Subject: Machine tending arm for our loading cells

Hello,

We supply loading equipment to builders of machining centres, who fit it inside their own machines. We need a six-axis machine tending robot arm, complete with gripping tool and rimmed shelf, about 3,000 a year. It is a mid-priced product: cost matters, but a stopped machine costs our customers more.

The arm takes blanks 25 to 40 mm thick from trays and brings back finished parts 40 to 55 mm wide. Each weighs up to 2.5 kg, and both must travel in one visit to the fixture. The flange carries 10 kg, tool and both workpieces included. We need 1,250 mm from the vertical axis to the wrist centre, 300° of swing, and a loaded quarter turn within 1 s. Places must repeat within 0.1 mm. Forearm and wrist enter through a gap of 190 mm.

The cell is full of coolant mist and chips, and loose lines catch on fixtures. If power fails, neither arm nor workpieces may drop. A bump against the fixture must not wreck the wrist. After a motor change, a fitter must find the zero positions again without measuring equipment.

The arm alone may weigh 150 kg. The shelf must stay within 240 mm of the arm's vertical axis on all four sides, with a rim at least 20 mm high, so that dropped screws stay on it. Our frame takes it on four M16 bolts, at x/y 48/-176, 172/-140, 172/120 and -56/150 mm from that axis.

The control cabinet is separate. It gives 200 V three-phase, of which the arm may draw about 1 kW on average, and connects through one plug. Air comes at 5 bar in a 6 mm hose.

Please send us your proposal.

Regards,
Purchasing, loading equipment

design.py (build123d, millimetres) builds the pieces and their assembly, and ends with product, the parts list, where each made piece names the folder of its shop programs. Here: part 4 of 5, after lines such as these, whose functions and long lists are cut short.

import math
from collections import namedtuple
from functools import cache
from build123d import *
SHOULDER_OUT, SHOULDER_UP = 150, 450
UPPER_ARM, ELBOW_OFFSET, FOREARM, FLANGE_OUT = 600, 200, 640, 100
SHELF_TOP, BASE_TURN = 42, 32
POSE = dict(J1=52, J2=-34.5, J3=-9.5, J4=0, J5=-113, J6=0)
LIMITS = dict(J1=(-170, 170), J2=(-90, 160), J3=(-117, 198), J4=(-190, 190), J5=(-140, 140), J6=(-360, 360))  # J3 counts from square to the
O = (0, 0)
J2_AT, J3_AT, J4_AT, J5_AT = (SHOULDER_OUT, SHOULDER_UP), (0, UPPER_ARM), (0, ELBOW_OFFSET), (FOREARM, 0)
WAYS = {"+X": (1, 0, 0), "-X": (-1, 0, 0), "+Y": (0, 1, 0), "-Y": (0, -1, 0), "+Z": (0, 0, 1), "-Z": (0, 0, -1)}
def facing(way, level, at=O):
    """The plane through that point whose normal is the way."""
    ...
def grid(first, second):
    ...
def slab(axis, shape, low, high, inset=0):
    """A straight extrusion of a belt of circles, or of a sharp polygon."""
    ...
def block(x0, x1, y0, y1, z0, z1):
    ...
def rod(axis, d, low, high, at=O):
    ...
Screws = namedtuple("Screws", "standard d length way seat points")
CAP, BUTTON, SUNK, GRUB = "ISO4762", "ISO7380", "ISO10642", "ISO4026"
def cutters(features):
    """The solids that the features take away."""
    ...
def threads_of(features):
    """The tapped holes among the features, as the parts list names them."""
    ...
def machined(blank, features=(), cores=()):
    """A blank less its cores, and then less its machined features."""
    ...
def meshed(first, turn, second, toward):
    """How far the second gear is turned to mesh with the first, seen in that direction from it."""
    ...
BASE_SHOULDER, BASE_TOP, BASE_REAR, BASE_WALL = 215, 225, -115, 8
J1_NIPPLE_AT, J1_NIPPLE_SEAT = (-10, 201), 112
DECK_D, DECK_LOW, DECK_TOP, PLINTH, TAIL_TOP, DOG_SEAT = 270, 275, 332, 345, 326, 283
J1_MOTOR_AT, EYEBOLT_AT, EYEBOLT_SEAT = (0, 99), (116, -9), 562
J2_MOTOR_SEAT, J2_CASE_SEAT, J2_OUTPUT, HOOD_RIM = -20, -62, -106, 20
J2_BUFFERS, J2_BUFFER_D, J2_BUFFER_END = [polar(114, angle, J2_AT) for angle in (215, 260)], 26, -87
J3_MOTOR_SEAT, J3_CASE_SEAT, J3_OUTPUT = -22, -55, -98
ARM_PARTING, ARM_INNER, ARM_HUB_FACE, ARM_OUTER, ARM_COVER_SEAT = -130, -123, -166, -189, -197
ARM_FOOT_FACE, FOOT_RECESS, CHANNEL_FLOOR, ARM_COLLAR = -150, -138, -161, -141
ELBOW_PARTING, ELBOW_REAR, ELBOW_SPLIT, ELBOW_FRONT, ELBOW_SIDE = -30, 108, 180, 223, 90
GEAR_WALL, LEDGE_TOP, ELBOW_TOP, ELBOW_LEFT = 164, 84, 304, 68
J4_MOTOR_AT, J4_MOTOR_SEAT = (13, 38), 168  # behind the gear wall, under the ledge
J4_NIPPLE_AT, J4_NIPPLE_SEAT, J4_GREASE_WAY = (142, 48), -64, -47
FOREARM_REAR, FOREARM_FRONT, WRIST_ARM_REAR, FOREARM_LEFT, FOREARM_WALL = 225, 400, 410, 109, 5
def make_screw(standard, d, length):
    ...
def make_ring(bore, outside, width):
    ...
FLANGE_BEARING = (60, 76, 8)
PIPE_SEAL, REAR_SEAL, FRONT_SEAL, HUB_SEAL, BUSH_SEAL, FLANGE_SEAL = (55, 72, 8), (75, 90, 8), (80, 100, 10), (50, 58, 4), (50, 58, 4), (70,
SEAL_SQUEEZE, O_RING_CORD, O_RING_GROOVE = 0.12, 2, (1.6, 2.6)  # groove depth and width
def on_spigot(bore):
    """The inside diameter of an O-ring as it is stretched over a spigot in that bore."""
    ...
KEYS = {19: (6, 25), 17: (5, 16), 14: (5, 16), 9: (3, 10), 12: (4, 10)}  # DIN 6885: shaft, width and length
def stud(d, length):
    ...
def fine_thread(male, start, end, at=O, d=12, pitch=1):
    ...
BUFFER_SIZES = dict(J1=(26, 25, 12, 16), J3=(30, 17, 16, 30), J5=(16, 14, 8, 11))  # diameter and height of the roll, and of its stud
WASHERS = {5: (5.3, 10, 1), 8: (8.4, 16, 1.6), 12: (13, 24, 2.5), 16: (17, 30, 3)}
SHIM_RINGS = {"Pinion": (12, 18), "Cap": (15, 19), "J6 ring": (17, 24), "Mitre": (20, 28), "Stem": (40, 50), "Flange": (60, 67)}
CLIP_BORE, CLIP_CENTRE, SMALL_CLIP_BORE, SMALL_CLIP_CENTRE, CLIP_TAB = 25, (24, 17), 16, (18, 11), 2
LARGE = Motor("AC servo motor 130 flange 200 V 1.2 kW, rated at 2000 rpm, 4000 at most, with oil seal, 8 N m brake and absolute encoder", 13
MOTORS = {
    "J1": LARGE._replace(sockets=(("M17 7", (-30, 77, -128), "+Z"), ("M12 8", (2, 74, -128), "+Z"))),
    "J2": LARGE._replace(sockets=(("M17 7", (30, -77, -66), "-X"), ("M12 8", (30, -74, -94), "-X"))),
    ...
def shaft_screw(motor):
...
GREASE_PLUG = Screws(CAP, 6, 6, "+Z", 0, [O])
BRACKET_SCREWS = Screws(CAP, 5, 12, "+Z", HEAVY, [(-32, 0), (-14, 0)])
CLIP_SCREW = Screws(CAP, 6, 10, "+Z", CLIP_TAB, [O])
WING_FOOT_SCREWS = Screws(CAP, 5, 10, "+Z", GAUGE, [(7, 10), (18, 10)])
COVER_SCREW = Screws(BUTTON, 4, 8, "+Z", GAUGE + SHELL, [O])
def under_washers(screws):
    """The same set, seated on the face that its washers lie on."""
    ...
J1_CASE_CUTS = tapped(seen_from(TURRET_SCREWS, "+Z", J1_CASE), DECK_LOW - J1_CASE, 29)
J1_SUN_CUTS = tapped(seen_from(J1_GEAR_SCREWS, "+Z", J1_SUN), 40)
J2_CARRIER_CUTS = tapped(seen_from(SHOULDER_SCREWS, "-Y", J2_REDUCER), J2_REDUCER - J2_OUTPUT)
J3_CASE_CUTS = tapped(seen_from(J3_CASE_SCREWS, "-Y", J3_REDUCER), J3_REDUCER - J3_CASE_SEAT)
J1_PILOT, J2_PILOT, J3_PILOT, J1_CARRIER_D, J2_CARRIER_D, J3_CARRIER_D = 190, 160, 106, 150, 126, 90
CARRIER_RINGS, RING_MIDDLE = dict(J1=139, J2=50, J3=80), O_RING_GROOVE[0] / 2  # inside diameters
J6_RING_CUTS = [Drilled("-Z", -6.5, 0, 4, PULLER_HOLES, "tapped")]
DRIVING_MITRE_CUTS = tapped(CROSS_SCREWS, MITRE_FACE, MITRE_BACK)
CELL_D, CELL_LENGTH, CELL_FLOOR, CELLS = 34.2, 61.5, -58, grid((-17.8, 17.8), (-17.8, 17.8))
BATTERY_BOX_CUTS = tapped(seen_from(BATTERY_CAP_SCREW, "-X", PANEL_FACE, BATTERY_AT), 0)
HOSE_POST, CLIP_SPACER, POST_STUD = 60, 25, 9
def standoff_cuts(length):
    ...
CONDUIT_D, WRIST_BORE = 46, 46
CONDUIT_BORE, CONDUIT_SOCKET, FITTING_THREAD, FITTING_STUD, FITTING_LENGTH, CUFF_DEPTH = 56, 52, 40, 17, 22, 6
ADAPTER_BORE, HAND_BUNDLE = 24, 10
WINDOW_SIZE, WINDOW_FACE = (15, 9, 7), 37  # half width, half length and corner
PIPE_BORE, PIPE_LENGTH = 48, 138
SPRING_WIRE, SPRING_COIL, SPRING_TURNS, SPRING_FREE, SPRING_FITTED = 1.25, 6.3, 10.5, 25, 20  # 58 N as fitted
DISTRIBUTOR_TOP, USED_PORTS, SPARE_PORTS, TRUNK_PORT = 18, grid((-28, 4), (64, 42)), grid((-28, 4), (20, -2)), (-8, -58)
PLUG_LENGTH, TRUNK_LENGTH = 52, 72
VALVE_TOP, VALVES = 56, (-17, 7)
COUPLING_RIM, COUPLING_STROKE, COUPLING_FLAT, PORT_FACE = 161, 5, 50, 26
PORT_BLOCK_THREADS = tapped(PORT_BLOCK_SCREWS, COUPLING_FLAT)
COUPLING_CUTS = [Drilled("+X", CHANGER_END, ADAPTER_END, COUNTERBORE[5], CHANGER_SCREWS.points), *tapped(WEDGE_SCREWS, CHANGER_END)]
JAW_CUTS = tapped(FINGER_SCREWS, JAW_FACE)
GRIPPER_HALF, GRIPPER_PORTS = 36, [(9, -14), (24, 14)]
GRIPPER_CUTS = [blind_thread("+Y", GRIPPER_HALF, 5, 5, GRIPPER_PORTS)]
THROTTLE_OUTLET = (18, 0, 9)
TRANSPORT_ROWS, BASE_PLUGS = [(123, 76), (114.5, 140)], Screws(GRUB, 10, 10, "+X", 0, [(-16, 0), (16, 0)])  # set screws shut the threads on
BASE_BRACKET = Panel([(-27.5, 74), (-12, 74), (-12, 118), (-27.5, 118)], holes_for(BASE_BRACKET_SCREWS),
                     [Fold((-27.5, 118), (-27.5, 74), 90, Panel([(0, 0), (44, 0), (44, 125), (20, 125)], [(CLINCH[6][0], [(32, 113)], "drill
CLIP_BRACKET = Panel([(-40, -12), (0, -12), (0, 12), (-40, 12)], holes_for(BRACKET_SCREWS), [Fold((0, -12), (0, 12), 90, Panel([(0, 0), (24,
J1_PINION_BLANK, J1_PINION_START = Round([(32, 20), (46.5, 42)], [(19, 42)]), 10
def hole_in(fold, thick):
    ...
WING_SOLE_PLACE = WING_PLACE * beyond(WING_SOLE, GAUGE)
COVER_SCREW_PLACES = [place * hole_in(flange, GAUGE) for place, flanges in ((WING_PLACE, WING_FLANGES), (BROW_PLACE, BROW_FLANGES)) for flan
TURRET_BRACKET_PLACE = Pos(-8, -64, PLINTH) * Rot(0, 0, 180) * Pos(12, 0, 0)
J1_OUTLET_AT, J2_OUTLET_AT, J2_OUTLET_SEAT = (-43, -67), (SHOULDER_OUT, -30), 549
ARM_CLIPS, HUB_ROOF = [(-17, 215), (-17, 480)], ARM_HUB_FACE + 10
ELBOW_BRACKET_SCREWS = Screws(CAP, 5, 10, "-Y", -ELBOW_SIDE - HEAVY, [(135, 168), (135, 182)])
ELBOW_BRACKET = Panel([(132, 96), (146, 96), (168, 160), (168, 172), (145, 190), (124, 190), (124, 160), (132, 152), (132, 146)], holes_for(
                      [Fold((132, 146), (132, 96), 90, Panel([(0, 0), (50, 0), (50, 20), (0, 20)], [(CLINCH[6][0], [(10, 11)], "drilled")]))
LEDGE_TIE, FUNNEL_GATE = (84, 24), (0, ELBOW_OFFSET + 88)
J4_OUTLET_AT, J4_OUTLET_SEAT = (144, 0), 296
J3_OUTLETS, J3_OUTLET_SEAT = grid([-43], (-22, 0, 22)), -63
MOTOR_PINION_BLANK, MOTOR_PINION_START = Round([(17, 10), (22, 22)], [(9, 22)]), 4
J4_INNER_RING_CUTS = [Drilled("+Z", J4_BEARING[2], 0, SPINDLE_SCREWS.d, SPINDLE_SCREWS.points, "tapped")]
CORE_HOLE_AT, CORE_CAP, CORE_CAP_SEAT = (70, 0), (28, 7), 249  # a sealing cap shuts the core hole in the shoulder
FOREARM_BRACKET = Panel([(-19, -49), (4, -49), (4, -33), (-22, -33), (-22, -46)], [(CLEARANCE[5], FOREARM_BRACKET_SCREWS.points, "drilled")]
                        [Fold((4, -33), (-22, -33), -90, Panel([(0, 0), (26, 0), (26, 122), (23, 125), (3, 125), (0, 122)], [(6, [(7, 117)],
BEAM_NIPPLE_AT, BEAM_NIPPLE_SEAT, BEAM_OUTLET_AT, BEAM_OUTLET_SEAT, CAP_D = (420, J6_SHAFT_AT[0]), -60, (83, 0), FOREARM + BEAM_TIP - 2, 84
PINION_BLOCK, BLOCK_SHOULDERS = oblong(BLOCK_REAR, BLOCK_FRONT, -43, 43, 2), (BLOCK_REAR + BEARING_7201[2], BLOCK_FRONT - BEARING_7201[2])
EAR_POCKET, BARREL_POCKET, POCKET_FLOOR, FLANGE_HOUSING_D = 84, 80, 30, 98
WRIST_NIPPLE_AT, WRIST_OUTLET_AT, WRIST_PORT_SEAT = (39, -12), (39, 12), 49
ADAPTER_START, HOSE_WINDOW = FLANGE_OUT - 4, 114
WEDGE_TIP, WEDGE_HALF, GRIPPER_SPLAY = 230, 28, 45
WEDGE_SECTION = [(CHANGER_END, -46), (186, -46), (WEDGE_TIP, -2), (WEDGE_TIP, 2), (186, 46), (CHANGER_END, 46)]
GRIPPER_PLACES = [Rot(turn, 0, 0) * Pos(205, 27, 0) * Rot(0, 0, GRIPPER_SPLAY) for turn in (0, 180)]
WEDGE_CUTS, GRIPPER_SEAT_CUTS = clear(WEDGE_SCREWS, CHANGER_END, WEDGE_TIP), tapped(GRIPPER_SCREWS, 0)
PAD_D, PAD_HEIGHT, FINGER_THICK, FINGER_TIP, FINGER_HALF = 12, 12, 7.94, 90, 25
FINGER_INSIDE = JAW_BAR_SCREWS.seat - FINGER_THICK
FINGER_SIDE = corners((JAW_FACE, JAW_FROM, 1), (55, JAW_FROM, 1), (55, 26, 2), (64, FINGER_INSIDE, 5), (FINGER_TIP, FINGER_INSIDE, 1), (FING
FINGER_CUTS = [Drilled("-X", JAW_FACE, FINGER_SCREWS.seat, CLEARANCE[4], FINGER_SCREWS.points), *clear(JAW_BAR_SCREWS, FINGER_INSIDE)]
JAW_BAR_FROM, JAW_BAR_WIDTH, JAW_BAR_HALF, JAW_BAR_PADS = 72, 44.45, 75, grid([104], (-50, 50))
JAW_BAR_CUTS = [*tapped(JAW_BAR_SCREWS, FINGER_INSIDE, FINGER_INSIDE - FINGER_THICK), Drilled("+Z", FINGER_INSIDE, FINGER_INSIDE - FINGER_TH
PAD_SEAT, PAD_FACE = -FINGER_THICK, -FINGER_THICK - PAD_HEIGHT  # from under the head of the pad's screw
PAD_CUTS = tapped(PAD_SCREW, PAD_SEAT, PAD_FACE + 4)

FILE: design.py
def make_gripper_wedge():
    with BuildPart() as wedge:
        with BuildSketch():
            Polygon(WEDGE_SECTION, align=None)
        extrude(amount=WEDGE_HALF, both=True)
        add(cutters(WEDGE_CUTS), mode=Mode.SUBTRACT)
        with Locations(*GRIPPER_PLACES):
            add(cutters(GRIPPER_SEAT_CUTS), mode=Mode.SUBTRACT)
    return wedge.part


def make_gripper_finger():
    return machined(slab("Y", FINGER_SIDE, -FINGER_HALF, FINGER_HALF), FINGER_CUTS)


def make_jaw_bar():
    return machined(block(JAW_BAR_FROM, JAW_BAR_FROM + JAW_BAR_WIDTH, -JAW_BAR_HALF, JAW_BAR_HALF, FINGER_INSIDE - FINGER_THICK, FINGER_INSIDE), JAW_BAR_CUTS)


def make_gripper_pad():
    with BuildPart() as insert:
        add(rod("Z", PAD_D, PAD_FACE, PAD_SEAT))
        for axis in "XY":  # crossed grooves leave the teeth
            add([slab(axis, [(a - 1, PAD_FACE), (a + 1, PAD_FACE), (a, PAD_FACE + 1)], -PAD_D, PAD_D) for a in (-3.75, -1.25, 1.25, 3.75)], mode=Mode.SUBTRACT)
    return machined(insert.part, PAD_CUTS)


# ---------------------------------------------------------------- places
def at(way, level, centre=O, spin=0):
    return facing(way, level, centre).location * Rot(0, 0, spin)


def seats(frame, screws):
    return [frame * at(screws.way, screws.seat, point) for point in screws.points]


SHELF = Pos(0, 0, SHELF_TOP)
BASE = SHELF * Rot(0, 0, BASE_TURN)
TURRET = BASE * Rot(0, 0, POSE["J1"])
ARM = TURRET * Pos(SHOULDER_OUT, 0, SHOULDER_UP) * Rot(0, POSE["J2"], 0)
ELBOW = ARM * Pos(0, 0, UPPER_ARM) * Rot(0, -POSE["J3"], 0)
FORE = ELBOW * Pos(0, 0, ELBOW_OFFSET) * Rot(POSE["J4"], 0, 0)
WRIST = FORE * Pos(FOREARM, 0, 0) * Rot(0, -POSE["J5"], 0)
TOOL = WRIST * Rot(POSE["J6"], 0, 0)

SLOW_TURN = meshed(J4_WHEEL, 0, J4_PINION, SLOW_ANGLE)
FAST_TURN = meshed(IDLER_WHEEL, SLOW_TURN, IDLER_PINION, FAST_ANGLE)
STATORS = dict(J1=TURRET * at("-Z", PLINTH, J1_MOTOR_AT), J2=TURRET * at("-Y", J2_MOTOR_SEAT, J2_AT), J3=ELBOW * at("-Y", J3_MOTOR_SEAT),
               J4=ELBOW * at("+X", J4_MOTOR_SEAT, J4_MOTOR_AT), J5=FORE * at("+X", FOREARM_FRONT, J5_MOTOR_AT), J6=FORE * at("+X", FOREARM_FRONT, J6_MOTOR_AT))
CROSS_TURN = 2.5 * 360 / MITRE.count
SHAFT_TURN = dict(J5=180 - HYPOIDS["J5"].count * (180 - POSE["J5"]), J6=-HYPOIDS["J6"].count * (180 + POSE["J5"] - CROSS_TURN))
ROTOR_TURN = dict(J1=-meshed(J1_WHEEL, 0, J1_PINION, 90), J2=0, J3=0, J4=meshed(IDLER_WHEEL, FAST_TURN, MOTOR_PINION, J4_MOTOR_ANGLE),
                  J5=meshed(SHAFT_WHEEL, SHAFT_TURN["J5"], MOTOR_PINION, J5_MOTOR_ANGLE), J6=meshed(SHAFT_WHEEL, SHAFT_TURN["J6"], MOTOR_PINION, J6_MOTOR_ANGLE))
ROTORS = {axis: STATORS[axis] * Rot(0, 0, ROTOR_TURN[axis]) for axis in MOTORS}
KEY_PLACES = {axis: ROTORS[axis] * Pos(0, 0, MOTORS[axis].key_at) for axis in MOTORS}
WRIST_AXES, DRIVE_SHAFTS = ("J4", "J5", "J6"), (J5_SHAFT_AT, J6_SHAFT_AT)
SLOW, FAST = ELBOW * at("+X", SLOW_SHAFT, SLOW_SHAFT_AT, SLOW_TURN), ELBOW * at("+X", FAST_SHAFT, FAST_SHAFT_AT, FAST_TURN)
CROSS = WRIST * at("+Y", 0, spin=CROSS_TURN)
SHAFTS = [FORE * at("+X", 0, shaft, turn) for shaft, turn in zip(DRIVE_SHAFTS, SHAFT_TURN.values())]
MAIN_BEARINGS = [TURRET * at("+Z", J1_LOW_BEARING), TURRET * at("+Z", J1_HIGH_BEARING)]
J5_BEARING_PLACE, J6_BEARING_PLACE = WRIST * at("+Y", J5_BEARING), WRIST * at("+X", J6_BEARING)
SLOW_BEARINGS = [ELBOW * at("+X", x, SLOW_SHAFT_AT) for x in (SLOW_SHAFT, IDLER_FRONT)]
PINION_BEARINGS = [ELBOW * at("+X", x, FAST_SHAFT_AT) for x in (FAST_SHAFT, IDLER_FRONT)]
HYPOID_BEARINGS = [shaft * Pos(0, 0, x) for shaft in SHAFTS for x in (BLOCK_SHOULDERS[1], BLOCK_REAR)]
SHAFT_BEARINGS = [FORE * at("+X", DRIVE_BEARING, shaft) for shaft in DRIVE_SHAFTS]
CROSS_BEARINGS = [WRIST * at("+Y", y) for y in (HUB_START, CAP_BEARING)]
BASE_BRACKET_PLACE, ELBOW_BRACKET_PLACE = BASE * at("+X", BASE_REAR), ELBOW * at("-Y", -ELBOW_SIDE)


def clip_seat(bracket):
    return hole_in(bracket.flanges[0], HEAVY)


CLIPS = [BASE_BRACKET_PLACE * clip_seat(BASE_BRACKET) * Rot(0, 0, -90) * Rot(0, 180, 0), TURRET * TURRET_BRACKET_PLACE * clip_seat(CLIP_BRACKET) * Pos(0, 0, HEAVY),
         *[ARM * at("-Y", CHANNEL_FLOOR, point, -90) for point in ARM_CLIPS], ELBOW_BRACKET_PLACE * clip_seat(ELBOW_BRACKET) * Rot(0, 0, -90) * Rot(0, 180, 0)]
NIPPLES = [BASE * at("+Y", J1_NIPPLE_SEAT, J1_NIPPLE_AT), ARM * at("-Y", FOOT_RECESS + 2), ARM * at("-Y", ARM_HUB_FACE + 2, J3_AT), ELBOW * at("-Y", J4_NIPPLE_SEAT, J4_NIPPLE_AT),
           FORE * at("-Z", BEAM_NIPPLE_SEAT, BEAM_NIPPLE_AT), WRIST * at("+Z", WRIST_PORT_SEAT, WRIST_NIPPLE_AT)]
OUTLETS = [TURRET * at("+Z", PLINTH, J1_OUTLET_AT), TURRET * at("+Z", J2_OUTLET_SEAT, J2_OUTLET_AT), *[ELBOW * at("-X", J3_OUTLET_SEAT, point) for point in J3_OUTLETS],
           ELBOW * at("+Z", J4_OUTLET_SEAT, J4_OUTLET_AT), FORE * at("+X", BEAM_OUTLET_SEAT, BEAM_OUTLET_AT), WRIST * at("-Z", -WRIST_PORT_SEAT, WRIST_OUTLET_AT)]
SENSOR_PLUGS, PORT_CAPS = ([ELBOW * at("+Z", LEDGE_TOP + DISTRIBUTOR_TOP, port) for port in ports] for ports in (USED_PORTS, SPARE_PORTS))
TRUNK_PLUG, SUPPLY = ELBOW * at("+Z", LEDGE_TOP + DISTRIBUTOR_TOP, TRUNK_PORT), BASE * at("-X", PANEL_FACE, SOCKET_AT)
BATTERY, AIR_INLET = BASE * at("-X", PANEL_FACE, BATTERY_AT), BASE * at("-X", PANEL_FACE, AIR_INLET_AT)
TIE_MOUNT = ELBOW * at("+Z", LEDGE_TOP, LEDGE_TIE)
FOREARM_BRACKET_PLACE, POST = FORE * at("+X", FOREARM_FRONT - BAR), ELBOW * at("-X", ELBOW_REAR, HOSE_POST_AT)
FOREARM_CLIP = FOREARM_BRACKET_PLACE * hole_in(FOREARM_BRACKET.flanges[0], BAR) * at("+Z", BAR, spin=-90)
SMALL_CLIPS = [POST * at("+Z", HOSE_POST, spin=180), FOREARM_CLIP * Pos(0, 0, CLIP_TAB + CLIP_SPACER), FOREARM_CLIP]
FITTING, CUFF, GROMMET = FORE * at("+X", WRIST_ARM_REAR), WRIST * at("+X", BUSH_START), TOOL * at("-Z", 6 - WINDOW_FACE, (HOSE_WINDOW, 0), 90)
GRIPPERS = [TOOL * place for place in GRIPPER_PLACES]
COVER_NUTS = [TURRET * place for place in COVER_SCREW_PLACES]
JAWS = [gripper * Rot(turn, 0, 0) for gripper in GRIPPERS for turn in (0, 180)]
PADS = [jaw * Pos(*point, FINGER_INSIDE) for jaw in JAWS[:2] for point in JAW_BAR_PADS] + [jaw * Pos(*point, JAW_BAR_SCREWS.seat) for jaw in JAWS[2:] for point in JAW_BAR_SCREWS.points]
THROTTLES = [gripper * at("+Y", GRIPPER_HALF, port, spin) for gripper, spin in zip(GRIPPERS, (-90, 90)) for port in GRIPPER_PORTS]

# Each set of screws, and the frames that it stands in.
FASTENERS = {
    "Foot bolt": (FOOT_SCREWS, BASE), "Connector plate screw": (PANEL_SCREWS, BASE), "Socket screw": (SOCKET_SCREWS, BASE), "Battery box screw": (BATTERY_SCREWS, BASE),
    "Battery cap screw": (BATTERY_CAP_SCREW, BASE), "Blanking plate screw": (BLANK_SCREWS, BASE), "Base bracket screw": (BASE_BRACKET_SCREWS, BASE), "Pipe screw": (PIPE_SCREWS, BASE), "J1 carrier screw": (J1_CARRIER_SCREWS, BASE),
    "Centre gear screw": (J1_GEAR_SCREWS, TURRET), "Turret screw": (TURRET_SCREWS, TURRET), "J1 motor screw": (J1_MOTOR_SCREWS, TURRET), "J2 motor screw": (J2_MOTOR_SCREWS, TURRET),
    "J2 case screw": (J2_CASE_SCREWS, TURRET), "Cable cover screw": (CABLE_COVER_SCREWS, TURRET), "Shoulder ear screw": (SHOULDER_EAR_SCREW, TURRET),
    "Turret bracket screw": (BRACKET_SCREWS, TURRET * TURRET_BRACKET_PLACE), "Closing plate screw": (WING_FOOT_SCREWS, TURRET * WING_SOLE_PLACE), "Shoulder cover screw": (COVER_SCREW, *COVER_NUTS),
    "J1 pinion set screw": (Screws(GRUB, 6, 6, "-X", -15.5, [(0, J1_PINION_START + 10)]), ROTORS["J1"]),
    "Pinion set screw": (Screws(GRUB, 4, 4, "-X", -8.5, [(0, MOTOR_PINION_START + 5)]), *[ROTORS[axis] for axis in WRIST_AXES]),
    "J2 shaft screw": (shaft_screw(MOTORS["J2"]), ROTORS["J2"]), "J3 shaft screw": (shaft_screw(MOTORS["J3"]), ROTORS["J3"]),
    "J2 output screw": (SHOULDER_SCREWS, ARM), "J3 carrier screw": (ELBOW_SCREWS, ARM), "Arm cover screw": (ARM_PLATE_SCREWS, ARM), "Clip screw": (CLIP_SCREW, *CLIPS, *SMALL_CLIPS[:2]),
    "J3 case screw": (J3_CASE_SCREWS, ELBOW), "J3 motor screw": (J3_MOTOR_SCREWS, ELBOW), "J4 motor screw": (J4_MOTOR_SCREWS, ELBOW), "Gear case screw": (GEAR_CASE_SCREWS, ELBOW),
    "Funnel screw": (FUNNEL_SCREWS, ELBOW), "Elbow cover screw": (ELBOW_TAB_SCREW, ELBOW), "Elbow ear screw": (ELBOW_EAR_SCREW, ELBOW), "Elbow bracket screw": (ELBOW_BRACKET_SCREWS, ELBOW),
    "Grease outlet screw": (GREASE_PLUG, *OUTLETS), "Earth screw": (EARTH_SCREW, BASE), "Distributor screw": (DISTRIBUTOR_SCREWS, ELBOW), "Manifold screw": (VALVE_SCREWS, ELBOW),
    "Spindle gear screw": (J4_GEAR_SCREWS, FORE), "Forearm screw": (FOREARM_SCREWS, FORE), "Access cover screw": (ACCESS_SCREWS, FORE), "J5 motor screw": (J5_MOTOR_SCREWS, FORE),
    "J6 motor screw": (J6_MOTOR_SCREWS, FORE), "Wrist arm screw": (WRIST_ARM_SCREWS, FORE), "Bulkhead screw": (BULKHEAD_SCREWS, FORE), "Pinion block screw": (BLOCK_SCREWS, FORE),
    "Retainer screw": (RETAINER_SCREWS, FORE), "Wrist cover screw": (BEAM_SCREWS, FORE),
    "Hub screw": (HUB_SCREWS, WRIST), "J5 ring screw": (J5_RING_SCREWS, WRIST), "J6 ring screw": (J6_RING_SCREW, WRIST), "Flange cap screw": (J6_CAP_SCREWS, WRIST),
    "Mitre gear screw": (MITRE_SCREWS, TOOL), "Tool screw": (FLANGE_SCREWS, TOOL), "Coupling screw": (CHANGER_SCREWS, TOOL), "Wedge screw": (WEDGE_SCREWS, TOOL),
    "Gripper screw": (GRIPPER_SCREWS, *GRIPPERS), "Finger screw": (FINGER_SCREWS, *JAWS), "Pad screw": (PAD_SCREW, *PADS),
    "Stop dog screw": (DOG_SCREWS, TURRET), "Roof plug": (ROOF_PLUGS, FORE), "Cross shaft screw": (CROSS_SCREWS, CROSS), "J2 buffer screw": (J2_BUFFER_SCREWS, TURRET),
    "J4 bearing screw": (J4_BEARING_SCREWS, ELBOW), "Spindle screw": (SPINDLE_SCREWS, FORE), "Forearm bracket screw": (FOREARM_BRACKET_SCREWS, FORE),
    "J4 cover screw": (J4_COVER_SCREWS, ELBOW), "Port block screw": (PORT_BLOCK_SCREWS, TOOL), "Jaw bar screw": (JAW_BAR_SCREWS, *JAWS[:2]),
    "Forearm plug screw": (FOREARM_PLUG, FORE), "Earth lead screw": (EARTH_LEAD_SCREW, BASE), "Base plug": (BASE_PLUGS, *[BASE * Pos(x, 0, z) for x, z in TRANSPORT_ROWS]),
}
WASHER_SETS = {"Foot washer": "Foot bolt", "J2 washer": "J2 output screw", "J3 washer": "J3 case screw"}


def screwed(name):
    screws, *frames = FASTENERS[name]
    return [seat * make_screw(*screws[:3]) for frame in frames for seat in seats(frame, screws)]


def copies(piece, places):
    return [place * piece for place in places]


def washers(name):
    screws, frame = FASTENERS[WASHER_SETS[name]]
    return copies(make_ring(*WASHERS[screws.d]), seats(frame, under_washers(screws)))


def point(frame, x=0, y=0, z=0):
    return [round(v, 3) for v in (frame * Pos(x, y, z)).position]


def heading(frame, way="+Z"):
    return [round(v, 6) for v in (frame * Pos(WAYS[way])).position - frame.position]


# ---------------------------------------------------------------- wiring
# The controller stands in a cabinet of its own, and every line starts at the socket in the base:
#   motors    200 V three-phase from six servo amplifiers, which the stop buttons cut; MOTOR_LINES has wire and amps, the peak is three times that
#   brakes    24 V, 0.4 A each, from the brake relay; they close when it drops
#   encoders  5 V, 0.1 A each, and a screened serial pair to the axis card, through a screened module of their own, where each screen's drain wire has a contact;
#             6 V from the four cells, spliced to all six in the base, keeps their count
#   tooling   24 V, 0.3 A and seven I/O lines to the distributor: four valve coils, two jaw sensors, and the overload contact, which stops the drives as it opens; air at 5 bar
#   earth     from the socket's leading PE contact to the earth bar on the connector plate, and on to the PE contact of each motor; the cabinet fuses every supply, and the cells have a fuse in their holder
MOTOR_LINES = dict(J1=("AWG16", 6), J2=("AWG16", 6), J3=("AWG16", 5.6), J4=("AWG18", 2.6), J5=("AWG18", 1.5), J6=("AWG18", 1.2))
ENCODER_CORES = [("{}_5V", "red"), ("{}_0V", "black"), ("{}_DATA+", "blue"), ("{}_DATA-", "white"), ("{}_SCREEN", "green"), ("BAT_6V", "orange"), ("BAT_0V", "grey")]
# The 19-pin M23 trunk of an eight-port box: pins 15, 5, 16 and 3 go to pin 4 of ports 1 to 4, and pins 7, 4 and 8 to their pin 2; at 24 V its pin 12 is a functional earth.
TRUNK_CORES = [("24V", 19, "brown"), ("IO_0V", 6, "blue"), ("IO_EARTH", 12, "black"), ("OPEN1", 15, "white"), ("CLOSE1", 7, "pink"), ("OPEN2", 5, "green"), ("CLOSE2", 4, "red"),
               ("JAW1", 16, "yellow"), ("JAW2", 8, "violet"), ("CRASH", 3, "grey")]
SUPPLY_MODULES = {"main power": (10, 20, 23), "wrist power": (10, 10, 6), "control": (25, 4, -6), "feedback": (36, 1, -23)}  # contacts, their amps, and the place along the insert
HOSE, HAND_HOSE = {"kind": "white PU hose", "colour": "white", "d": 6}, {"kind": "black PU hose", "colour": "black", "d": 3.2}


def end(copy, by, frame, where, out, **more):
    return {"on": f"{copy}-1" if copy[-2] != "-" else copy, "by": by, "at": point(frame, *where), "out": heading(frame, out), **more}


def signal_plug(k):
    return end("Distributor", "M12 4", SENSOR_PLUGS[k - 1], (0, 0, PLUG_LENGTH), "+Z", drawn=f"Signal plug-{k}", keyed="numbered ports")


def clamp(k):
    return {"by": f"Harness clip-{k}", **breakout(CLIPS[k - 1], (0, *CLIP_CENTRE), "+X")}


def small_clamp(k):
    return {"by": f"Small clip-{k}", **breakout(SMALL_CLIPS[k - 1], (0, *SMALL_CLIP_CENTRE), "+X")}


def breakout(frame, where, along):
    return {"at": point(frame, *where), "along": heading(frame, along)}


def led(frame, *points):
    return [point(frame, *where) for where in points]


def signal_cable(first, second, cores, d=3.2):
    """cores: (net, M12 pin, terminal at the other end)."""
    colours = {1: "brown", 2: "white", 3: "blue", 4: "black"}
    return {"kind": f"{len(cores)}x0.14 grey robot cable", "d": d, "from": first, "to": second, "cores": [[net, str(pin), str(far), colours[pin], 0.05] for net, pin, far in cores]}

def arm_harness():
    pins, cores = {name: iter(range(1, count + 1)) for name, (count, *_) in SUPPLY_MODULES.items()}, (str(k) for k in range(1, 43))
    ends = {name: end("Connector plate", f"heavy-duty {count}", SUPPLY, (0, place, -16), "-Z", drawn="Supply socket-1", amps=amps, keyed="its place in the frame") for name, (count, amps, place) in SUPPLY_MODULES.items()}
    ends |= {
        "frame": end("Supply socket", "ferrule", SUPPLY, (8, -39, -16), "-Z"),
        "earth": end("Earth bar", "ferrule", BASE, (BASE_REAR + EARTH_BAR, *EARTH_WAYS[3]), "+X", row=heading(BASE, "-Z"), pitch=6),
        "cells": end("Battery box", "solder", BATTERY, (0, 0, CELL_FLOOR - 3), "-Z", row=heading(BASE, "+Y"), pitch=6),
        "jackets": {"by": "strip", **breakout(BASE, (-62, -56, 160), "+X")}, "splices": {"by": "splice", **breakout(BASE, (-55, 0, 170), "+Y")},
        "inlet": end("Air inlet", "fitting", AIR_INLET, (0, 0, -16), "-Z"), "valves": end("Valve manifold", "fitting", ELBOW, (46, VALVES[0], LEDGE_TOP + VALVE_TOP), "+Z"),
        "trunk": end("Distributor", "M23 19", TRUNK_PLUG, (0, 0, TRUNK_LENGTH), "+Z", drawn="Trunk plug-1", fitted_in_place=True),
    }
    wires = [[net, f"cells.{k}", f"splices.{k}", f"AWG24 PTFE {colour}", 0.01] for k, (net, colour) in enumerate(ENCODER_CORES[5:], 1)]
    wires.append(["PE", "frame.1", "earth.1", "AWG14 flex 600 V green-yellow", 0])
    cables = [HOSE | {"from": "inlet", "to": "valves"},
              {"kind": "10x0.14 robot cable", "d": 5.4, "from": "control", "to": "trunk", "cores": [[net, str(next(pins["control"])), str(pin), colour, 0.3] for net, pin, colour in TRUNK_CORES]}]
    for way_of_earth, (axis, (size, amps)) in enumerate(MOTOR_LINES.items(), 2):
        angled, module = {"exit": heading(ELBOW)} if axis == "J3" else {}, "wrist power" if axis in WRIST_AXES else "main power"
        for name, (plug, mouth, way) in zip(("power", "encoder"), MOTORS[axis].sockets):
            ends[f"{axis} {name}"] = end(f"{axis} motor", plug, STATORS[axis], mouth, way, row=heading(STATORS[axis], "+Z" if way[1] == "X" else "+X"), keyed="length of the branch, and a label")
        ends[f"{axis} power"] |= angled
        lines = [(net, module, f"{size} flex 600 V {colour}", amps) for net, colour in (("U", "red"), ("V", "white"), ("W", "black"))]
        lines += [(net, "control", f"AWG20 flex 600 V {colour}", 0.4) for net, colour in (("BRAKE+", "brown"), ("BRAKE-", "blue"))]
        wires += [[f"{axis}_{net}", f"{start}.{next(pins[start])}", f"{axis} power.{k}", wire, load] for k, (net, start, wire, load) in enumerate(lines, 1)]
        wires.append(["PE", f"earth.{way_of_earth}", f"{axis} power.PE", f"{size} flex 600 V green-yellow", 0])
        stripped = [[net.format(axis), next(cores), str(k), colour, 0.1] for k, (net, colour) in enumerate(ENCODER_CORES, 1)]
        cables.append({"kind": "7x0.14 screened robot cable, three twisted pairs and a drain wire", "d": 4.4, "from": "jackets", "to": f"{axis} encoder", "cores": stripped})
        onward = [f"feedback.{next(pins['feedback'])}" for _ in range(5)] + ["splices.1", "splices.2"]
        wires += [[net, f"jackets.{core}", to, f"0.14 mm2 {colour}", load] for (net, core, _, colour, load), to in zip(stripped, onward)]
    holds = {name: clamp(k) for k, name in enumerate(("base", "turret", "arm low", "arm high", "elbow"), 1)} | {
        "pipe": breakout(TURRET, (0, 0, 346), "+Z"), "forearm": small_clamp(3), "fan": breakout(BASE, (-45, -53, 128), "+X"),
        **{f"{name} cuff": breakout(CLIPS[k], (beside, *CLIP_CENTRE), "+X") for k, name, beside in ((1, "turret", -22), (2, "arm low", 28), (3, "arm high", -34), (4, "elbow", 22))},
        "ledge": {"tie": "Tie mount-1", **breakout(TIE_MOUNT, (0, 0, 14), "+Y")},
    }
    runs = [  # each power branch is potted in adhesive-lined shrink tube, on which the gland of its plug seals
        *[[module, 62, "fan"] for module in ("main power", "wrist power", "control")], ["earth", 72, "fan"], ["frame", 85, *led(BASE, (-72, -38, 180)), "earth"], ["fan", 50, "base"],
        {"via": ["feedback", 42, "jackets"], "cover": "grey braid"}, ["jackets", 82, "base"], ["jackets", 85, *led(BASE, (-72, -40, 170)), "splices"], ["splices", 115, *led(BASE, (-42, 28, 155), (-30, 34, 122)), "cells"],
        ["inlet", 170, *led(BASE, (-55, -72, 66), (-45, -74, 105)), "base"],
        {"via": ["base", 590, *led(BASE, (48, -52, 122), (86, -18, 92), (80, 35, 52), (38, 48, 30), (4, 18, 55), (0, 0, 120), (0, 0, 200)), "pipe"], "cover": "sleeve"},  # a coil, which winds and unwinds with J1
        {"via": ["pipe", 91, "J1 power"], "cover": "shrink"}, ["pipe", 95, "J1 encoder"],
        {"via": ["pipe", 180, *led(TURRET, (10, 10, 385), (34, 29, 398), (70, 42, 388)), "J2 power"], "cover": "shrink"}, ["pipe", 195, *led(TURRET, (8, 8, 378), (34, 30, 388), (80, 62, 382)), "J2 encoder"],
        {"via": ["pipe", 90, *led(TURRET, (-2, -14, 380)), "turret"], "cover": "sleeve"},
        {"via": ["turret cuff", 520, *led(TURRET, (-6, -125, 375), (25, -190, 330), (105, -220, 365), (125, -215, 455), (85, -190, 555)), "arm low cuff"], "cover": "sleeve 30"},
        {"via": ["turret", 22, "turret cuff"], "cover": "tape"}, {"via": ["arm low cuff", 28, "arm low"], "cover": "tape"}, {"via": ["arm low", 265, "arm high"], "cover": "sleeve"},
        {"via": ["arm high", 34, "arm high cuff"], "cover": "tape"}, {"via": ["elbow cuff", 22, "elbow"], "cover": "tape"},
        {"via": ["arm high cuff", 445, *led(ARM, (7, -192, 536), (20, -252, 578), (60, -298, 640)), *led(ELBOW, (110, -260, 105), (115, -175, 130)), "elbow cuff"], "cover": "grey sleeve 34"},
        {"via": ["elbow", 145, *led(ELBOW, (94, -62, 118), (85, -15, 102)), "ledge"], "cover": "sleeve"},
        ["elbow", 230, *led(ELBOW, (80, -70, 160), (50, -60, 215), (10, -58, 222)), "trunk"], ["elbow", 255, *led(ELBOW, (75, -75, 150), (50, -75, 195), (46, -45, 220), (46, -18, 190)), "valves"],
        {"via": ["ledge", 130, *led(ELBOW, (92, 80, 92)), "J3 power"], "cover": "shrink"}, ["ledge", 205, *led(ELBOW, (98, 76, 88), (132, 87, 45), (128, 85, 8)), "J3 encoder"],
        {"via": ["ledge", 120, *led(ELBOW, (76, 54, 90), (68, 56, 55)), "J4 power"], "cover": "shrink"}, ["ledge", 102, *led(ELBOW, (84, 54, 90), (84, 54, 64)), "J4 encoder"],
        {"via": ["ledge", 470, *led(ELBOW, (75, 80, 105), (45, 105, 150), (30, 60, 188), (60, 10, 190), (130, 0, 188)), "forearm"], "cover": "sleeve"},
        {"via": ["forearm", 96, *led(FORE, (302, 20, 8)), "J5 power"], "cover": "shrink"}, {"via": ["forearm", 70, "J6 power"], "cover": "shrink"},
        ["forearm", 160, *led(FORE, (304, 25, -8), (304, 68, -3), (318, 92, 18)), "J5 encoder"], ["forearm", 162, *led(FORE, (300, 18, -36), (298, 60, -51), (316, 88, -36)), "J6 encoder"],
    ]
    return {"name": "Arm", "after": "Motor plate-1", "ends": ends, "holds": holds, "runs": runs, "wires": wires, "cables": cables}  # it is clamped and plugged over several later steps


def wrist_conduit():
    """A thin PU hose on a wire helix, which stretches and shortens by 30 as J5 turns. It only shields the tool lines, and doesn't turn with J6."""
    return {"d": CONDUIT_D, "finish": "black rubber", "through": [["forearm", point(FITTING, z=5), heading(FITTING)], *[["wrist", point(CUFF, z=z), heading(CUFF)] for z in (-BUSH_START, -2.5)]]}


def tool_harness():
    """J4 twists the loop from the post to the forearm's clip. From there to the adapter's window the lines lie loose in the conduit and the hollow wrist, and take up J5 and J6."""
    ports = {f"port {k}": end("Valve manifold", "fitting", ELBOW, (*port, LEDGE_TOP + VALVE_TOP), "+Z") for k, port in enumerate(grid((28, 60), VALVES), 1)}
    ends = ports | {"jaws": signal_plug(3) | {"fitted_in_place": True}, "overload": signal_plug(4) | {"fitted_in_place": True},
                    "air": end("Port block", "fitting", TOOL, (152, 56, -PORT_FACE), "-Z", row=heading(TOOL, "+X"), pitch=7),
                    "jaw signals": end("Port block", "M8 4", TOOL, (134, 74, -PORT_FACE), "-Z", row=heading(TOOL, "+X"), exit=heading(TOOL, "-Y"), fitted_in_place=True),
                    "trip signal": end("Port block", "M8 3", TOOL, (123, 80, -PORT_FACE), "-Z", row=heading(TOOL, "+X"), exit=heading(TOOL, "-Y"), fitted_in_place=True),
                    "reducers": {"by": "splice", "body": "forearm", **breakout(FORE, (305, 0, 9), "+X")}}  # push-in, from 6 to 3.2, behind the access cover
    holds = {"post": small_clamp(1), "forearm": small_clamp(2), "window": {"by": "Hose grommet-1", **breakout(GROMMET, (0, 0, 3), "+Z")}}
    runs = [
        *[[port, 168, *led(ELBOW, (40, 12, 222)), "post"] for port in ports], *[[plug, 160, *led(ELBOW, (6, 36, 190), (18, 26, 225)), "post"] for plug in ("jaws", "overload")],
        ["post", 598, *led(ELBOW, (30, 135, 240), (25, 150, 202), (15, 110, 182), (15, 55, 195), (55, 8, 206), (130, 0, 210)), "forearm"], ["forearm", 31, "reducers"],
        {"via": ["reducers", 482, *led(FORE, (385, 0, 0), (440, 0, 2), (500, 0, 14), (585, 0, 32)), *led(TOOL, (20, 0, -4), (70, 0, 4), (103, 0, -6)), "window"], "cover": "braid"},
        ["window", 105, *led(TOOL, (126, 12, -62), (146, 42, -58)), "air"], *[["window", 98, *led(TOOL, (116, 4, -66), (124, 24, -64), (128, 34, -46)), plug] for plug in ("jaw signals", "trip signal")],
    ]
    cables = [line for port in ports for line in (HOSE | {"from": port, "to": "reducers"}, HAND_HOSE | {"from": "reducers", "to": "air"})]
    cables += [signal_cable("jaws", "jaw signals", [(net, k, k) for k, net in enumerate(("24V", "JAW2", "IO_0V", "JAW1"), 1)]), signal_cable("overload", "trip signal", [("24V", 1, 1), ("CRASH", 4, 4)])]
    return {"name": "Tool", "after": "Port block-1", "ends": ends, "holds": holds, "runs": runs, "cables": cables}  # it is laid in the forearm's clip at an earlier step


def valve_lead(k):
    coil = end("Valve manifold", "lead", ELBOW, (22, VALVES[k - 1], LEDGE_TOP + 36), "-X", row=heading(ELBOW, "+Y"), pitch=1.5)
    way = led(ELBOW, (-32, 60 - 15 * k, 235 - 18 * k), (-40, 10 * k - 15, 200 - 15 * k), (-22, VALVES[k - 1], 128))
    line = signal_cable("plug", "coil", [(f"OPEN{k}", 4, 1), (f"CLOSE{k}", 2, 2), ("IO_0V", 3, 3)], 4)
    return {"name": f"Valve {k}", "ends": {"plug": signal_plug(k), "coil": coil}, "runs": [["plug", 315 - 60 * k, *way, "coil"]], "cables": [line]}


def gripper_leads(k):
    """Two hoses and the sensor's lead; those of the second gripper pass round the coupling."""
    leads = []
    for n, name in enumerate(("open", "close", "sensor")):
        start = (160 - 9 * n, 58) if k == 1 else (133 - 3 * n, 58 + 9 * n)
        far = end(f"Gripper body-{k}", "lead", GRIPPERS[k - 1], (8, 20, 28 * (3 - 2 * k)), "+-"[k - 1] + "Z") if name == "sensor" else end(f"Throttle-{2 * k - 1 + n}", "fitting", THROTTLES[2 * k - 2 + n], THROTTLE_OUTLET, "+X")
        ends = {"block": end("Port block", far["by"], TOOL, (*start, PORT_FACE), "+Z"), "gripper": far}
        crown = (Vector(ends["block"]["at"]) + Vector(far["at"])) / 2 + Vector(heading(TOOL)) * (30 + 20 * k)
        line = signal_cable("block", "gripper", [("24V", 1, 1), ("IO_0V", 3, 3), (f"JAW{k}", 4, 4)]) if name == "sensor" else HAND_HOSE | {"from": "block", "to": "gripper"}
        leads.append({"name": f"Gripper {k} {name}", "ends": ends, "runs": [["block", 70 + 75 * k, list(crown), "gripper"]], "cables": [line]})
    return leads


def supply_lines():
    """The connecting cable, the air line and the earth lead, which go on to the cabinet tied together."""
    ends = {"plug": end("Supply socket", f"heavy-duty {sum(count for count, *_ in SUPPLY_MODULES.values())}", SUPPLY, (0, 0, 116), "+Z", drawn="Supply plug-1", amps=20),
            "inlet": end("Air inlet", "fitting", AIR_INLET, (0, 0, 24), "+Z"), "earth": end("Connector plate", "ring M5", BASE, (PANEL_FACE, *EARTH_LEAD_SCREW.points[0]), "+Z", row=heading(BASE, "-X")),
            "cabinet": {"by": "open", "at": point(BASE, -110, 190, 138), "out": heading(BASE, "-X")}}
    runs = [["plug", 136, *led(BASE, (-290, -35, 135)), "tie"], ["inlet", 235, *led(BASE, (-235, -56, 80), (-295, -30, 110)), "tie"], ["earth", 255, *led(BASE, (-145, -20, 98), (-240, -24, 100), (-295, -15, 115)), "tie"],
            {"via": ["tie", 305, *led(BASE, (-290, 95, 132), (-205, 170, 135)), "cabinet"], "cover": "white ties"}]
    cables = [{"kind": "robot connecting cable", "d": 20, "from": "plug", "to": "cabinet", "amps": 6}, HOSE | {"from": "inlet", "to": "cabinet"}]
    return {"name": "Supply lines", "ends": ends, "holds": {"tie": breakout(BASE, (-315, 30, 133), "+Y")}, "runs": runs, "cables": cables, "wires": [["PE", "earth.1", "cabinet.1", "6 mm2 flex green-yellow", 0]]}


def harnesses():
    return [arm_harness(), tool_harness(), valve_lead(1), valve_lead(2), *gripper_leads(1), *gripper_leads(2), supply_lines()]


# ---------------------------------------------------------------- parts list
YELLOW, BLACK, WHITE = "#efc51c paint", "#2b2c2f paint", "#e6e7e4 paint"
CAST_ALLOY, WROUGHT, SHEET_ALLOY, MILD, GEAR_STEEL, TOUGH_STEEL = "aluminium A356", "aluminium 6061-T6", "aluminium 5052-H32", "mild steel S235", "case-hardening steel 16MnCr5", "alloy steel 42CrMo4"
# The foundry delivers the aluminium castings heat-treated to T6, and the mill the 42CrMo4 hardened and tempered to 32 HRC.
MADE = [
    (MILD, WHITE, "Shelf plate, Shelf rim, Shelf tab"), ("cast iron", BLACK, "Base"), (MILD, "#3c3d42 paint", "Connector plate"), (MILD, "black paint", "Blanking plate, Base bracket, Turret bracket, Elbow bracket, Forearm bracket"),
    (CAST_ALLOY, YELLOW, "Turret, Upper arm, Elbow housing, Gear case, Forearm, Wrist arm, Wrist housing"), (MILD, YELLOW, "Cable cover, Closing plate, Arm cover, J4 motor cover, Stop dog"),
    (SHEET_ALLOY, YELLOW, "Access cover, Wrist cover"), (WROUGHT, YELLOW, "Motor plate"), ("ABS", "#eecb3a plastic", "Shoulder cover, Elbow cover"), ("ABS", "black plastic", "Funnel cover"),
    (GEAR_STEEL, "ground steel", "Centre gear, J1 pinion, Motor pinion, Slow pinion shaft, Fast pinion shaft"),
    (TOUGH_STEEL, "steel", "J4 spindle, Idler wheel, Spindle gear, Scissor gear, Drive shaft, Cross shaft, Wrist hub, Tool flange"), ("steel C45", "steel", "Bearing retainer, Pinion spacer"), ("steel C45", "blackened steel", "Cable pipe, Wrist bush"),
    (WROUGHT, "black anodised", "Flange housing, Flange cap, Gripper finger"), (WROUGHT, "aluminium", "Pinion block, Bearing cap, Tool adapter, Gripper wedge, Jaw bar"),
    ("rubber NBR", "black rubber", "Connector gasket, Blanking gasket, Access gasket"),
]
BEARINGS = {
    "Main bearing": ("open ball bearing 6816, 80 x 100 x 10", 150), "Roller bearing": ("crossed roller bearing 40 x 65 x 10, sealed, split outer ring, 10.6 kN", 160),
    "J4 bearing": ("bolted crossed roller bearing 55 x 120 x 15, static 29.5 kN, sealed, preloaded", 1000), "Flange bearing": ("slim crossed roller bearing 60 x 76 x 8, sealed, static 7.3 kN", 85),
    "Slow bearing": ("BEARING 6000", 19), "Pinion bearing": ("BEARING 6900", 10), "Shaft bearing": ("BEARING 6803", 8), "Cap bearing": ("BEARING 6902", 16),
    "Cross bearing": ("sealed ball bearing 6904, 20 x 37 x 9, 6.4 kN", 37), "Hypoid bearing": ("angular contact ball bearing 7201 B, 12 x 32 x 10, 40 degrees, 7.6 kN", 37),
}


def bought(name, finish, material, grams, **more):
    return {"bought": name, "finish": finish, "material": material, "grams": grams, **more}


def pieces():
    j1, j2, j3 = (f"cycloidal reducer{kind}, {REDUCTION[axis]} to 1, {torque} N m, with main bearings and input gear" for axis, kind, torque in (("J1", ", hollow", 490), ("J2", "", 600), ("J3", "", 245)))
    j5, j6 = (f"hypoid reducer set, lapped ring and pinion, {teeth.count} to 1, module {teeth.module}, offset {HYPOID_OFFSET}" for teeth in HYPOIDS.values())
    gripper, holder = "parallel gripper with double-acting pneumatic cylinder, bore 40, stroke 10 a jaw, grip spring and jaw sensor", "battery holder for 4 D cells, with cap and 1 A fuse"
    overload = "spring-loaded overload coupling 98, preset to 600 N and 50 N m, with trip contact and port block for air and signals"
    insert = "modular frame with leading PE contact, 400 V power modules 10 x 20 A and 10 x 10 A, signal module 25 x 4 A, screened module 36 x 1 A"
    listed = {name: {"folder": name.lower().replace(" ", "_"), "material": material, "finish": finish} for material, finish, names in MADE for name in names.split(", ")}
    listed |= {name: {"bought": f"{screws.standard} M{screws.d}x{screws.length}", "finish": "blackened steel"} for name, (screws, *_) in FASTENERS.items()}
    listed |= {f"{name} {ring} ring": bought(kind, "ground steel", "bearing steel", grams * share) for name, (kind, grams) in BEARINGS.items() for ring, share in (("inner", 0.4), ("outer", 0.6))}
    listed["J4 bearing inner ring"]["threads"] = threads_of(J4_INNER_RING_CUTS)
    for axis, motor in MOTORS.items():
        listed[f"{axis} motor"] = bought(motor.name, "black paint", "steel", 0.7 * motor.grams)
        listed[f"{axis} rotor"] = bought(motor.name, "steel", "steel", 0.25 * motor.grams, threads=threads_of(rotor_cuts(motor)))
        listed[f"{axis} encoder"] = bought(motor.name, "#c8202a plastic" if motor.side > 60 else "black plastic", "PBT", 0.05 * motor.grams)
    for name, shaft in (("Large", 19), ("Medium", 14), ("Small", 9), ("Wheel", 12), ("Cross", 17)):
        listed[f"{name} key"] = bought("parallel key DIN 6885 A {0} x {0} x {1}".format(*KEYS[shaft]), "steel", "steel", KEYS[shaft][0] ** 2 * KEYS[shaft][1] / 135)
    for name, size in (("Pipe", PIPE_SEAL), ("Rear", REAR_SEAL), ("Front", FRONT_SEAL), ("Hub", HUB_SEAL), ("Bush", BUSH_SEAL), ("Flange", FLANGE_SEAL)):
        listed[f"{name} seal"] = bought("rotary shaft seal {} x {} x {}, type AS, nbr".format(*size), "black rubber", "rubber NBR", size[1] * size[2] / 24)
    for name, (bore, outside) in SHIM_RINGS.items():
        listed[f"{name} shim"] = bought(f"shim ring {bore} x {outside}, from a set of 0.3 to 0.7", "steel", "steel", (outside ** 2 - bore ** 2) / 325)
    listed |= {name: {"bought": f"ISO7089 M{FASTENERS[screws][0].d}", "finish": "blackened steel"} for name, screws in WASHER_SETS.items()}  # 300 HV
    nut_thread = [fine_thread(True, FOREARM - DRIVE_END, FOREARM - BLOCK_REAR - 1)]
    sockets = [fine_thread(False, DISTRIBUTOR_TOP, 9, port) for port in USED_PORTS + SPARE_PORTS] + [fine_thread(False, DISTRIBUTOR_TOP, 9, TRUNK_PORT, 23)]
    rings = {"Pipe": on_spigot(PIPE_SEAL[0]), "J1": on_spigot(J1_PILOT), "J2": on_spigot(J2_PILOT), "J3": on_spigot(J3_PILOT), "Large motor": LARGE.pilot, "J3 motor": MOTORS["J3"].pilot,
             "Hub": on_spigot(EAR_POCKET), "Barrel": on_spigot(BARREL_POCKET), "Flange cap": FLANGE_BEARING[1]}
    for name, inside in (rings | {f"{axis} carrier": inside for axis, inside in CARRIER_RINGS.items()}).items():
        listed[f"{name} O ring"] = {"bought": f"ORING {int(inside)}x{O_RING_CORD}"}
    return listed | {
        "J1 reducer case": bought(j1, "blackened steel", "steel", 6600, threads=threads_of(J1_CASE_CUTS)), "J1 reducer carrier": bought(j1, "steel", "steel", 7500),
        "J1 reducer input": bought(j1, "steel", "steel", 600, threads=threads_of(J1_SUN_CUTS)),
        "J2 reducer case": bought(j2, "blackened steel", "steel", 3400), "J2 reducer carrier": bought(j2, "steel", "steel", 5700, threads=threads_of(J2_CARRIER_CUTS)), "J2 reducer input": bought(j2, "steel", "steel", 200),
        "J3 reducer case": bought(j3, "blackened steel", "steel", 1450, threads=threads_of(J3_CASE_CUTS)), "J3 reducer carrier": bought(j3, "steel", "steel", 2250), "J3 reducer input": bought(j3, "steel", "steel", 100),
        "J5 hypoid ring": bought(j5, "ground steel", "hardened steel", 190), "J5 hypoid pinion": bought(j5, "ground steel", "hardened steel", 76, threads=nut_thread),
        "J6 hypoid ring": bought(j6, "ground steel", "hardened steel", 250, threads=threads_of(J6_RING_CUTS)), "J6 hypoid pinion": bought(j6, "ground steel", "hardened steel", 76, threads=nut_thread),
        "Pinion nut": bought("thin nut ISO 8675 M12 x 1", "steel", "steel", 8, threads=[fine_thread(False, 0, 6)]),
        "Scissor spring": bought(f"compression spring DIN 2098 {SPRING_WIRE} x {SPRING_COIL}, free length {SPRING_FREE}", "steel", "spring steel", 2),
        "Driving mitre gear": bought("ground mitre gear, module 2, 38 teeth, bore 20, hub finished to drawing", "ground steel", "hardened steel", 215, threads=threads_of(DRIVING_MITRE_CUTS)),
        "Hollow mitre gear": bought("ground mitre gear, module 2, 38 teeth, bore 46, hub finished to drawing", "ground steel", "hardened steel", 300),
        "Bearing shim": bought("outer ring shim 92 x 100, from a set of 0.1 to 1", "steel", "steel", 5),
        "Clip nut": {"bought": "CLINCH M6"}, "Cover nut": {"bought": "CLINCH M4"}, "End washer": bought("large washer ISO 7093 M6", "steel", "steel", 2.8), "Block dowel": {"bought": "ISO2338 6x14"},
        "Case dowel": {"bought": "ISO2338 5x12"}, "Plate dowel": {"bought": "ISO2338 5x24"}, "Tool dowel": {"bought": "ISO2338 5x12"}, "Spring pin": bought("spring pin ISO 8752 3 x 14", "blackened steel", "spring steel", 0.5),
        **{name: bought("{} stop buffer {} x {} with M{} stud, 12.9".format(kind, *BUFFER_SIZES[axis]), "black rubber", "steel", grams, threads=stud(*BUFFER_SIZES[axis][2:]))
           for name, axis, kind, grams in (("Stop buffer", "J1", "rubber-sleeved", 60), ("J3 buffer", "J3", "polyurethane-sleeved", 95), ("J5 buffer", "J5", "polyurethane-sleeved", 24))},
        "J2 buffer": bought(f"polyurethane stop buffer {J2_BUFFER_D} x {J2_CASE_SEAT - J2_BUFFER_END}, 95 Shore A, with steel bush for M6", "black rubber", "polyurethane rubber", 20),
        "Grease nipple": bought("grease nipple DIN 71412 M6", "blackened steel", "steel", 4, threads=stud(6, 5)),
        "Harness clip": bought(f"cushioned harness clamp for a bundle of {CLIP_BORE}, M6", "black rubber", "steel", 22), "Tie mount": bought("cable tie saddle with M5 stud", "black plastic", "PA6", 2, threads=stud(5, 8)),
        "Small clip": bought(f"cushioned harness clamp for a bundle of 14 to {SMALL_CLIP_BORE}, M6", "black rubber", "steel", 12),
        **{name: bought(f"steel standoff, hexagon 10 x {length}, M6 male and female", "blackened steel", "steel", 0.65 * length, threads=stud(6, POST_STUD) + threads_of(standoff_cuts(length)))
           for name, length in (("Hose post", HOSE_POST), ("Clip spacer", CLIP_SPACER))},
        "Conduit fitting": bought(f"swaged conduit fitting M{FITTING_THREAD} x 1.5 for a conduit of {CONDUIT_D}", "black anodised", "aluminium", 52, threads=[fine_thread(True, 0, -FITTING_STUD, d=FITTING_THREAD, pitch=1.5)]),
        "Fitting nut": bought(f"gland lock nut M{FITTING_THREAD} x 1.5", "brass", "brass", 24, threads=[fine_thread(False, 0, 5, d=FITTING_THREAD, pitch=1.5)]),
        "Conduit cuff": bought(f"moulded-on end cuff of a PU spiral conduit {CONDUIT_D} x 270", "black rubber", "rubber NBR", 12),
        "Pipe bush": bought(f"push-in cable bush for a bore of {PIPE_BORE}", "black plastic", "PA6", 5),
        "Hose grommet": bought(f"split oval gripping grommet 30 x 18 for a bundle of {HAND_BUNDLE}", "black rubber", "rubber NBR", 5),
        "Core cap": bought("rubber-coated sealing end cap {} x {}".format(*CORE_CAP), "black rubber", "rubber NBR", 6),
        "Earth bar": bought(f"brass earth terminal bar 9 x 9, {len(EARTH_WAYS)} ways of 2.5 mm2", "brass", "brass", 42),
        "Supply socket": bought(f"heavy-duty bulkhead socket 16B with gasket, {insert}", "grey paint", "aluminium", 300), "Supply plug": bought(f"heavy-duty hood plug 16B with gland, {insert}", "#8d8c8e paint", "aluminium", 460),
        "Battery box": bought(holder, "black plastic", "PA6", 130, threads=threads_of(BATTERY_BOX_CUTS)), "Battery cap": bought(holder, "black plastic", "PA6", 35), "Cell": bought("alkaline D cell 1.5 V", "steel", "steel", 140),
        "Air inlet": bought("bulkhead push-in fitting M12 for 6 mm tube", "brass", "brass", 28, threads=stud(12, 12)), "Inlet nut": {"bought": "ISO4035 M12"},
        "Distributor": bought("passive sensor and valve distributor, 8 x M12 with two signals each, 19-pin M23 trunk, 24 V", "#e4e2d6 plastic", "PBT", 260, threads=sockets),
        "Signal plug": bought("M12 plug, 4 pins, field-wired", "black plastic", "PA6", 25, threads=[fine_thread(True, 0, -8)]), "Port cap": bought("M12 blanking cap", "black plastic", "PA6", 1.5, threads=[fine_thread(True, 0, -6)]),
        "Trunk plug": bought("M23 plug, 19 pins", "black plastic", "PA6", 90, threads=[fine_thread(True, 0, -8, d=23)]),
        "Valve manifold": bought("manifold with two 5/2 double solenoid valves, 24 V 1 W", "#303134 paint", "aluminium", 420),
        "Overload coupling": bought(overload, "#1f3f73 paint", "aluminium", 520, threads=threads_of(PORT_BLOCK_THREADS)), "Overload plate": bought(overload, "aluminium", "aluminium", 350, threads=threads_of(COUPLING_CUTS)),
        "Port block": bought(overload, "black plastic", "PA6", 130), "Throttle": bought("one-way flow control elbow fitting M5 for 3.2 mm tube", "black plastic", "PBT", 9, threads=stud(5, 4)),
        "Gripper pad": bought(f"serrated gripper pad {PAD_D} x {PAD_HEIGHT}, tapped M5", "blackened steel", "hardened steel", 9, threads=threads_of(PAD_CUTS)),
        "Gripper body": bought(gripper, "#66645f paint", "aluminium", 600, threads=threads_of(GRIPPER_CUTS)), "Gripper jaw": bought(gripper, "steel", "steel", 45, threads=threads_of(JAW_CUTS)),
    }


def named(text):
    """The copies in a list of names: a bare name is the first copy, or all screws of a set; "Cell 1 2" is those copies."""
    found = []
    for name in text.split(", "):
        words = name.split()
        numbers = [word for word in words if word.isdigit()]
        name = " ".join(words[:len(words) - len(numbers)])
        screws = FASTENERS.get(WASHER_SETS.get(name, name))
        count = len(screws[0].points) * (len(screws) - 1) if screws else 1
        found += [name] if name[0] == "@" else [f"{name}-{k}" for k in numbers or range(1, count + 1)]
    return found


BODIES = {
    "base": "Base",
    "turret": "Turret, J1 reducer case, J1 O ring, Main bearing outer ring 2, Pipe seal, J1 motor, J1 encoder, J2 motor, J2 encoder, J2 reducer case, J2 O ring, Turret bracket, Cable cover, Closing plate, "
              "Shoulder cover, J2 buffer 1 2, J2 buffer screw, Stop dog, Stop dog screw, Harness clip 2, Clip screw 2, Turret screw, J1 motor screw, J2 motor screw, J2 case screw, Cable cover screw, Shoulder ear screw, "
              "Turret bracket screw, Closing plate screw, Shoulder cover screw, Large motor O ring 1 2, Bearing shim 1, Clip nut 2, Cover nut 1 2 3 4, Grease outlet screw 1 2",
    "centre gear": "J1 reducer input, Centre gear, Centre gear screw, Main bearing inner ring 1 2",
    "J1 rotor": "J1 rotor, J1 pinion, Large key 1, J1 pinion set screw",
    "J2 rotor": "J2 rotor, J2 reducer input, Large key 2, J2 shaft screw",
    "upper arm": "Upper arm, J2 reducer carrier, J3 reducer carrier, Arm cover, Grease nipple 2 3, Harness clip 3 4, Clip screw 3 4, J2 output screw, J2 washer, J3 carrier screw, Arm cover screw, J2 carrier O ring, J3 carrier O ring",
    "elbow": "Elbow housing, Gear case, Case dowel 1 2, J3 reducer case, J3 O ring, J3 motor, J3 encoder, J4 motor, J4 encoder, Elbow cover, Funnel cover, Elbow bracket, Distributor, Valve manifold, Tie mount, J4 motor cover, J4 cover screw, Hose post, Small clip 1, Clip screw 6, "
             "Signal plug 1 2 3 4, Trunk plug, J3 buffer, Grease nipple 4, Harness clip 5, Clip screw 5, J4 bearing outer ring, J4 bearing screw, Slow bearing outer ring 1 2, Pinion bearing outer ring 1 2, Rear seal, Front seal, "
             "J3 case screw, J3 motor screw, J4 motor screw, Gear case screw, Funnel screw, Elbow cover screw, Elbow ear screw, Elbow bracket screw, Distributor screw, Manifold screw, "
             "J3 motor O ring, Clip nut 3, Grease outlet screw 3 4 5 6, J3 washer, Port cap 1 2 3 4",
    "J3 rotor": "J3 rotor, J3 reducer input, Medium key, J3 shaft screw",
    "J4 slow shaft": "Slow pinion shaft, Idler wheel 1, Wheel key 1, Slow bearing inner ring 1 2",
    "J4 fast shaft": "Fast pinion shaft, Idler wheel 2, Wheel key 2, Pinion bearing inner ring 1 2",
    "J4 rotor": "J4 rotor, Motor pinion 1, Small key 1, Pinion set screw 1",
    "forearm": "Forearm, J4 spindle, Spindle gear, J4 bearing inner ring, Spindle screw, Access cover, Motor plate, Plate dowel 1 2, Wrist arm, Wrist cover, J5 motor, J5 encoder, J6 motor, J6 encoder, Pinion block, "
               "Forearm bracket, Forearm bracket screw, Small clip 2 3, Clip spacer, Clip screw 7, Conduit fitting, Fitting nut, Access gasket, Core cap, "
               "Hypoid bearing outer ring 1 2 3 4, Shaft bearing outer ring 1 2, Roller bearing outer ring 1, Bearing retainer, Grease nipple 5, Spindle gear screw, Forearm screw, Access cover screw, J5 motor screw, "
               "J6 motor screw, Wrist arm screw, Bulkhead screw, Pinion block screw, Retainer screw, Wrist cover screw, J5 buffer, Grease outlet screw 7, "
               "Scissor gear, Scissor spring 1 2 3 4, Block dowel 1 2, Bearing cap, Cap bearing outer ring, Hub seal, Roof plug, Forearm plug screw",
    "J5 shaft": "Drive shaft 1, J5 hypoid pinion, Spring pin 1, Shaft bearing inner ring 1, Hypoid bearing inner ring 1 2, Pinion spacer 1, Pinion shim 1, Pinion nut 1",
    "J5 rotor": "J5 rotor, Motor pinion 2, Small key 2, Pinion set screw 2",
    "J6 shaft": "Drive shaft 2, J6 hypoid pinion, Spring pin 2, Shaft bearing inner ring 2, Hypoid bearing inner ring 3 4, Pinion spacer 2, Pinion shim 2, Pinion nut 2",
    "J6 rotor": "J6 rotor, Motor pinion 3, Small key 3, Pinion set screw 3",
    "wrist": "Wrist housing, Wrist hub, J5 hypoid ring, Roller bearing inner ring, Flange bearing outer ring, Cross bearing outer ring, Stem shim, Flange housing, Flange cap, Flange seal, Wrist bush, Hub screw, J5 ring screw, "
             "Flange cap screw, Grease nipple 6, Grease outlet screw 8, Hub O ring, Barrel O ring, Flange cap O ring, Conduit cuff",
    "J6 cross shaft": "Cross shaft, Driving mitre gear, J6 hypoid ring, End washer, J6 ring screw, Cross key 1 2, Cross bearing inner ring, Cap bearing inner ring, Cross shaft screw, Mitre shim, J6 ring shim, Cap shim",
    "flange": "Tool flange, Hollow mitre gear, Bush seal, Flange shim, Flange bearing inner ring, Tool dowel, Tool adapter, Hose grommet, Overload coupling, Port block, Port block screw, Mitre gear screw, Tool screw, Coupling screw",
    "hand": "Overload plate, Gripper wedge, Gripper body 1 2, Throttle 1 2 3 4, Wedge screw, Gripper screw",
    **{f"jaw {k}": ("Gripper jaw {0}, Gripper finger {0}, Finger screw {1} {2}, Gripper pad {1} {2}, Pad screw {1} {2}" + ", Jaw bar {0}, Jaw bar screw {1} {2}" * (k < 3)).format(k, 2 * k - 1, 2 * k) for k in (1, 2, 3, 4)},
}
# The shaft that each ball bearing is pressed on, copy by copy; the outer rings slide into their bores.
BEARING_SEATS = {
    "Main bearing": "J1 reducer input, Centre gear", "Slow bearing": "Slow pinion shaft, Slow pinion shaft", "Pinion bearing": "Fast pinion shaft, Fast pinion shaft",
    "Hypoid bearing": "J5 hypoid pinion, J5 hypoid pinion, J6 hypoid pinion, J6 hypoid pinion", "Shaft bearing": "Drive shaft 1 2", "Cross bearing": "Cross shaft",
}


def joins():
    pressed = ["Pipe seal, Turret", "Rear seal, Elbow housing", "Front seal, Gear case", "Flange seal, Flange cap", "Idler wheel 1, Slow pinion shaft", "Idler wheel 2, Fast pinion shaft", "Tool dowel, Tool flange",  # seals at their seated size
               "Hub seal, Wrist arm", "Bush seal, Hollow mitre gear", "Hose grommet, Tool adapter", "Core cap, Forearm", "Conduit cuff, Wrist bush", "Pipe bush 1, Cable pipe", "Pipe bush 2, Cable pipe",  # rubber and nylon at their squeezed size
               "Wrist bush, Wrist housing", "Clip nut 1, Base bracket", "Clip nut 2, Turret bracket", "Clip nut 3, Elbow bracket", *[f"Cover nut {k}, Closing plate" for k in (1, 2, 3, 4)],
               *[text.format(k) for k in (1, 2) for text in ("Case dowel {0}, Elbow housing", "Plate dowel {0}, Motor plate", "Block dowel {0}, Wrist arm", "Spring pin {0}, Drive shaft {0}")]]  # pins at their nominal size
    return ([[*named(pair), "weld"] for pair in ("Shelf rim, Shelf plate", "Shelf tab, Shelf rim")] + [[*named(pair), "press"] for pair in pressed] + [[*named("Supply plug, Supply socket"), "snap"]]
            + [[f"{name} inner ring-{k}", shaft, "press"] for name, shafts in BEARING_SEATS.items() for k, shaft in enumerate(named(shafts), 1)])


def hinge(name, on, moves, place):
    joint = {"name": name, "type": "hinge", "on": on, "moves": moves, "at": point(place), "axis": heading(place)}
    return joint | ({"range": [limit - POSE[name] for limit in LIMITS[name]]} if name in LIMITS else {})
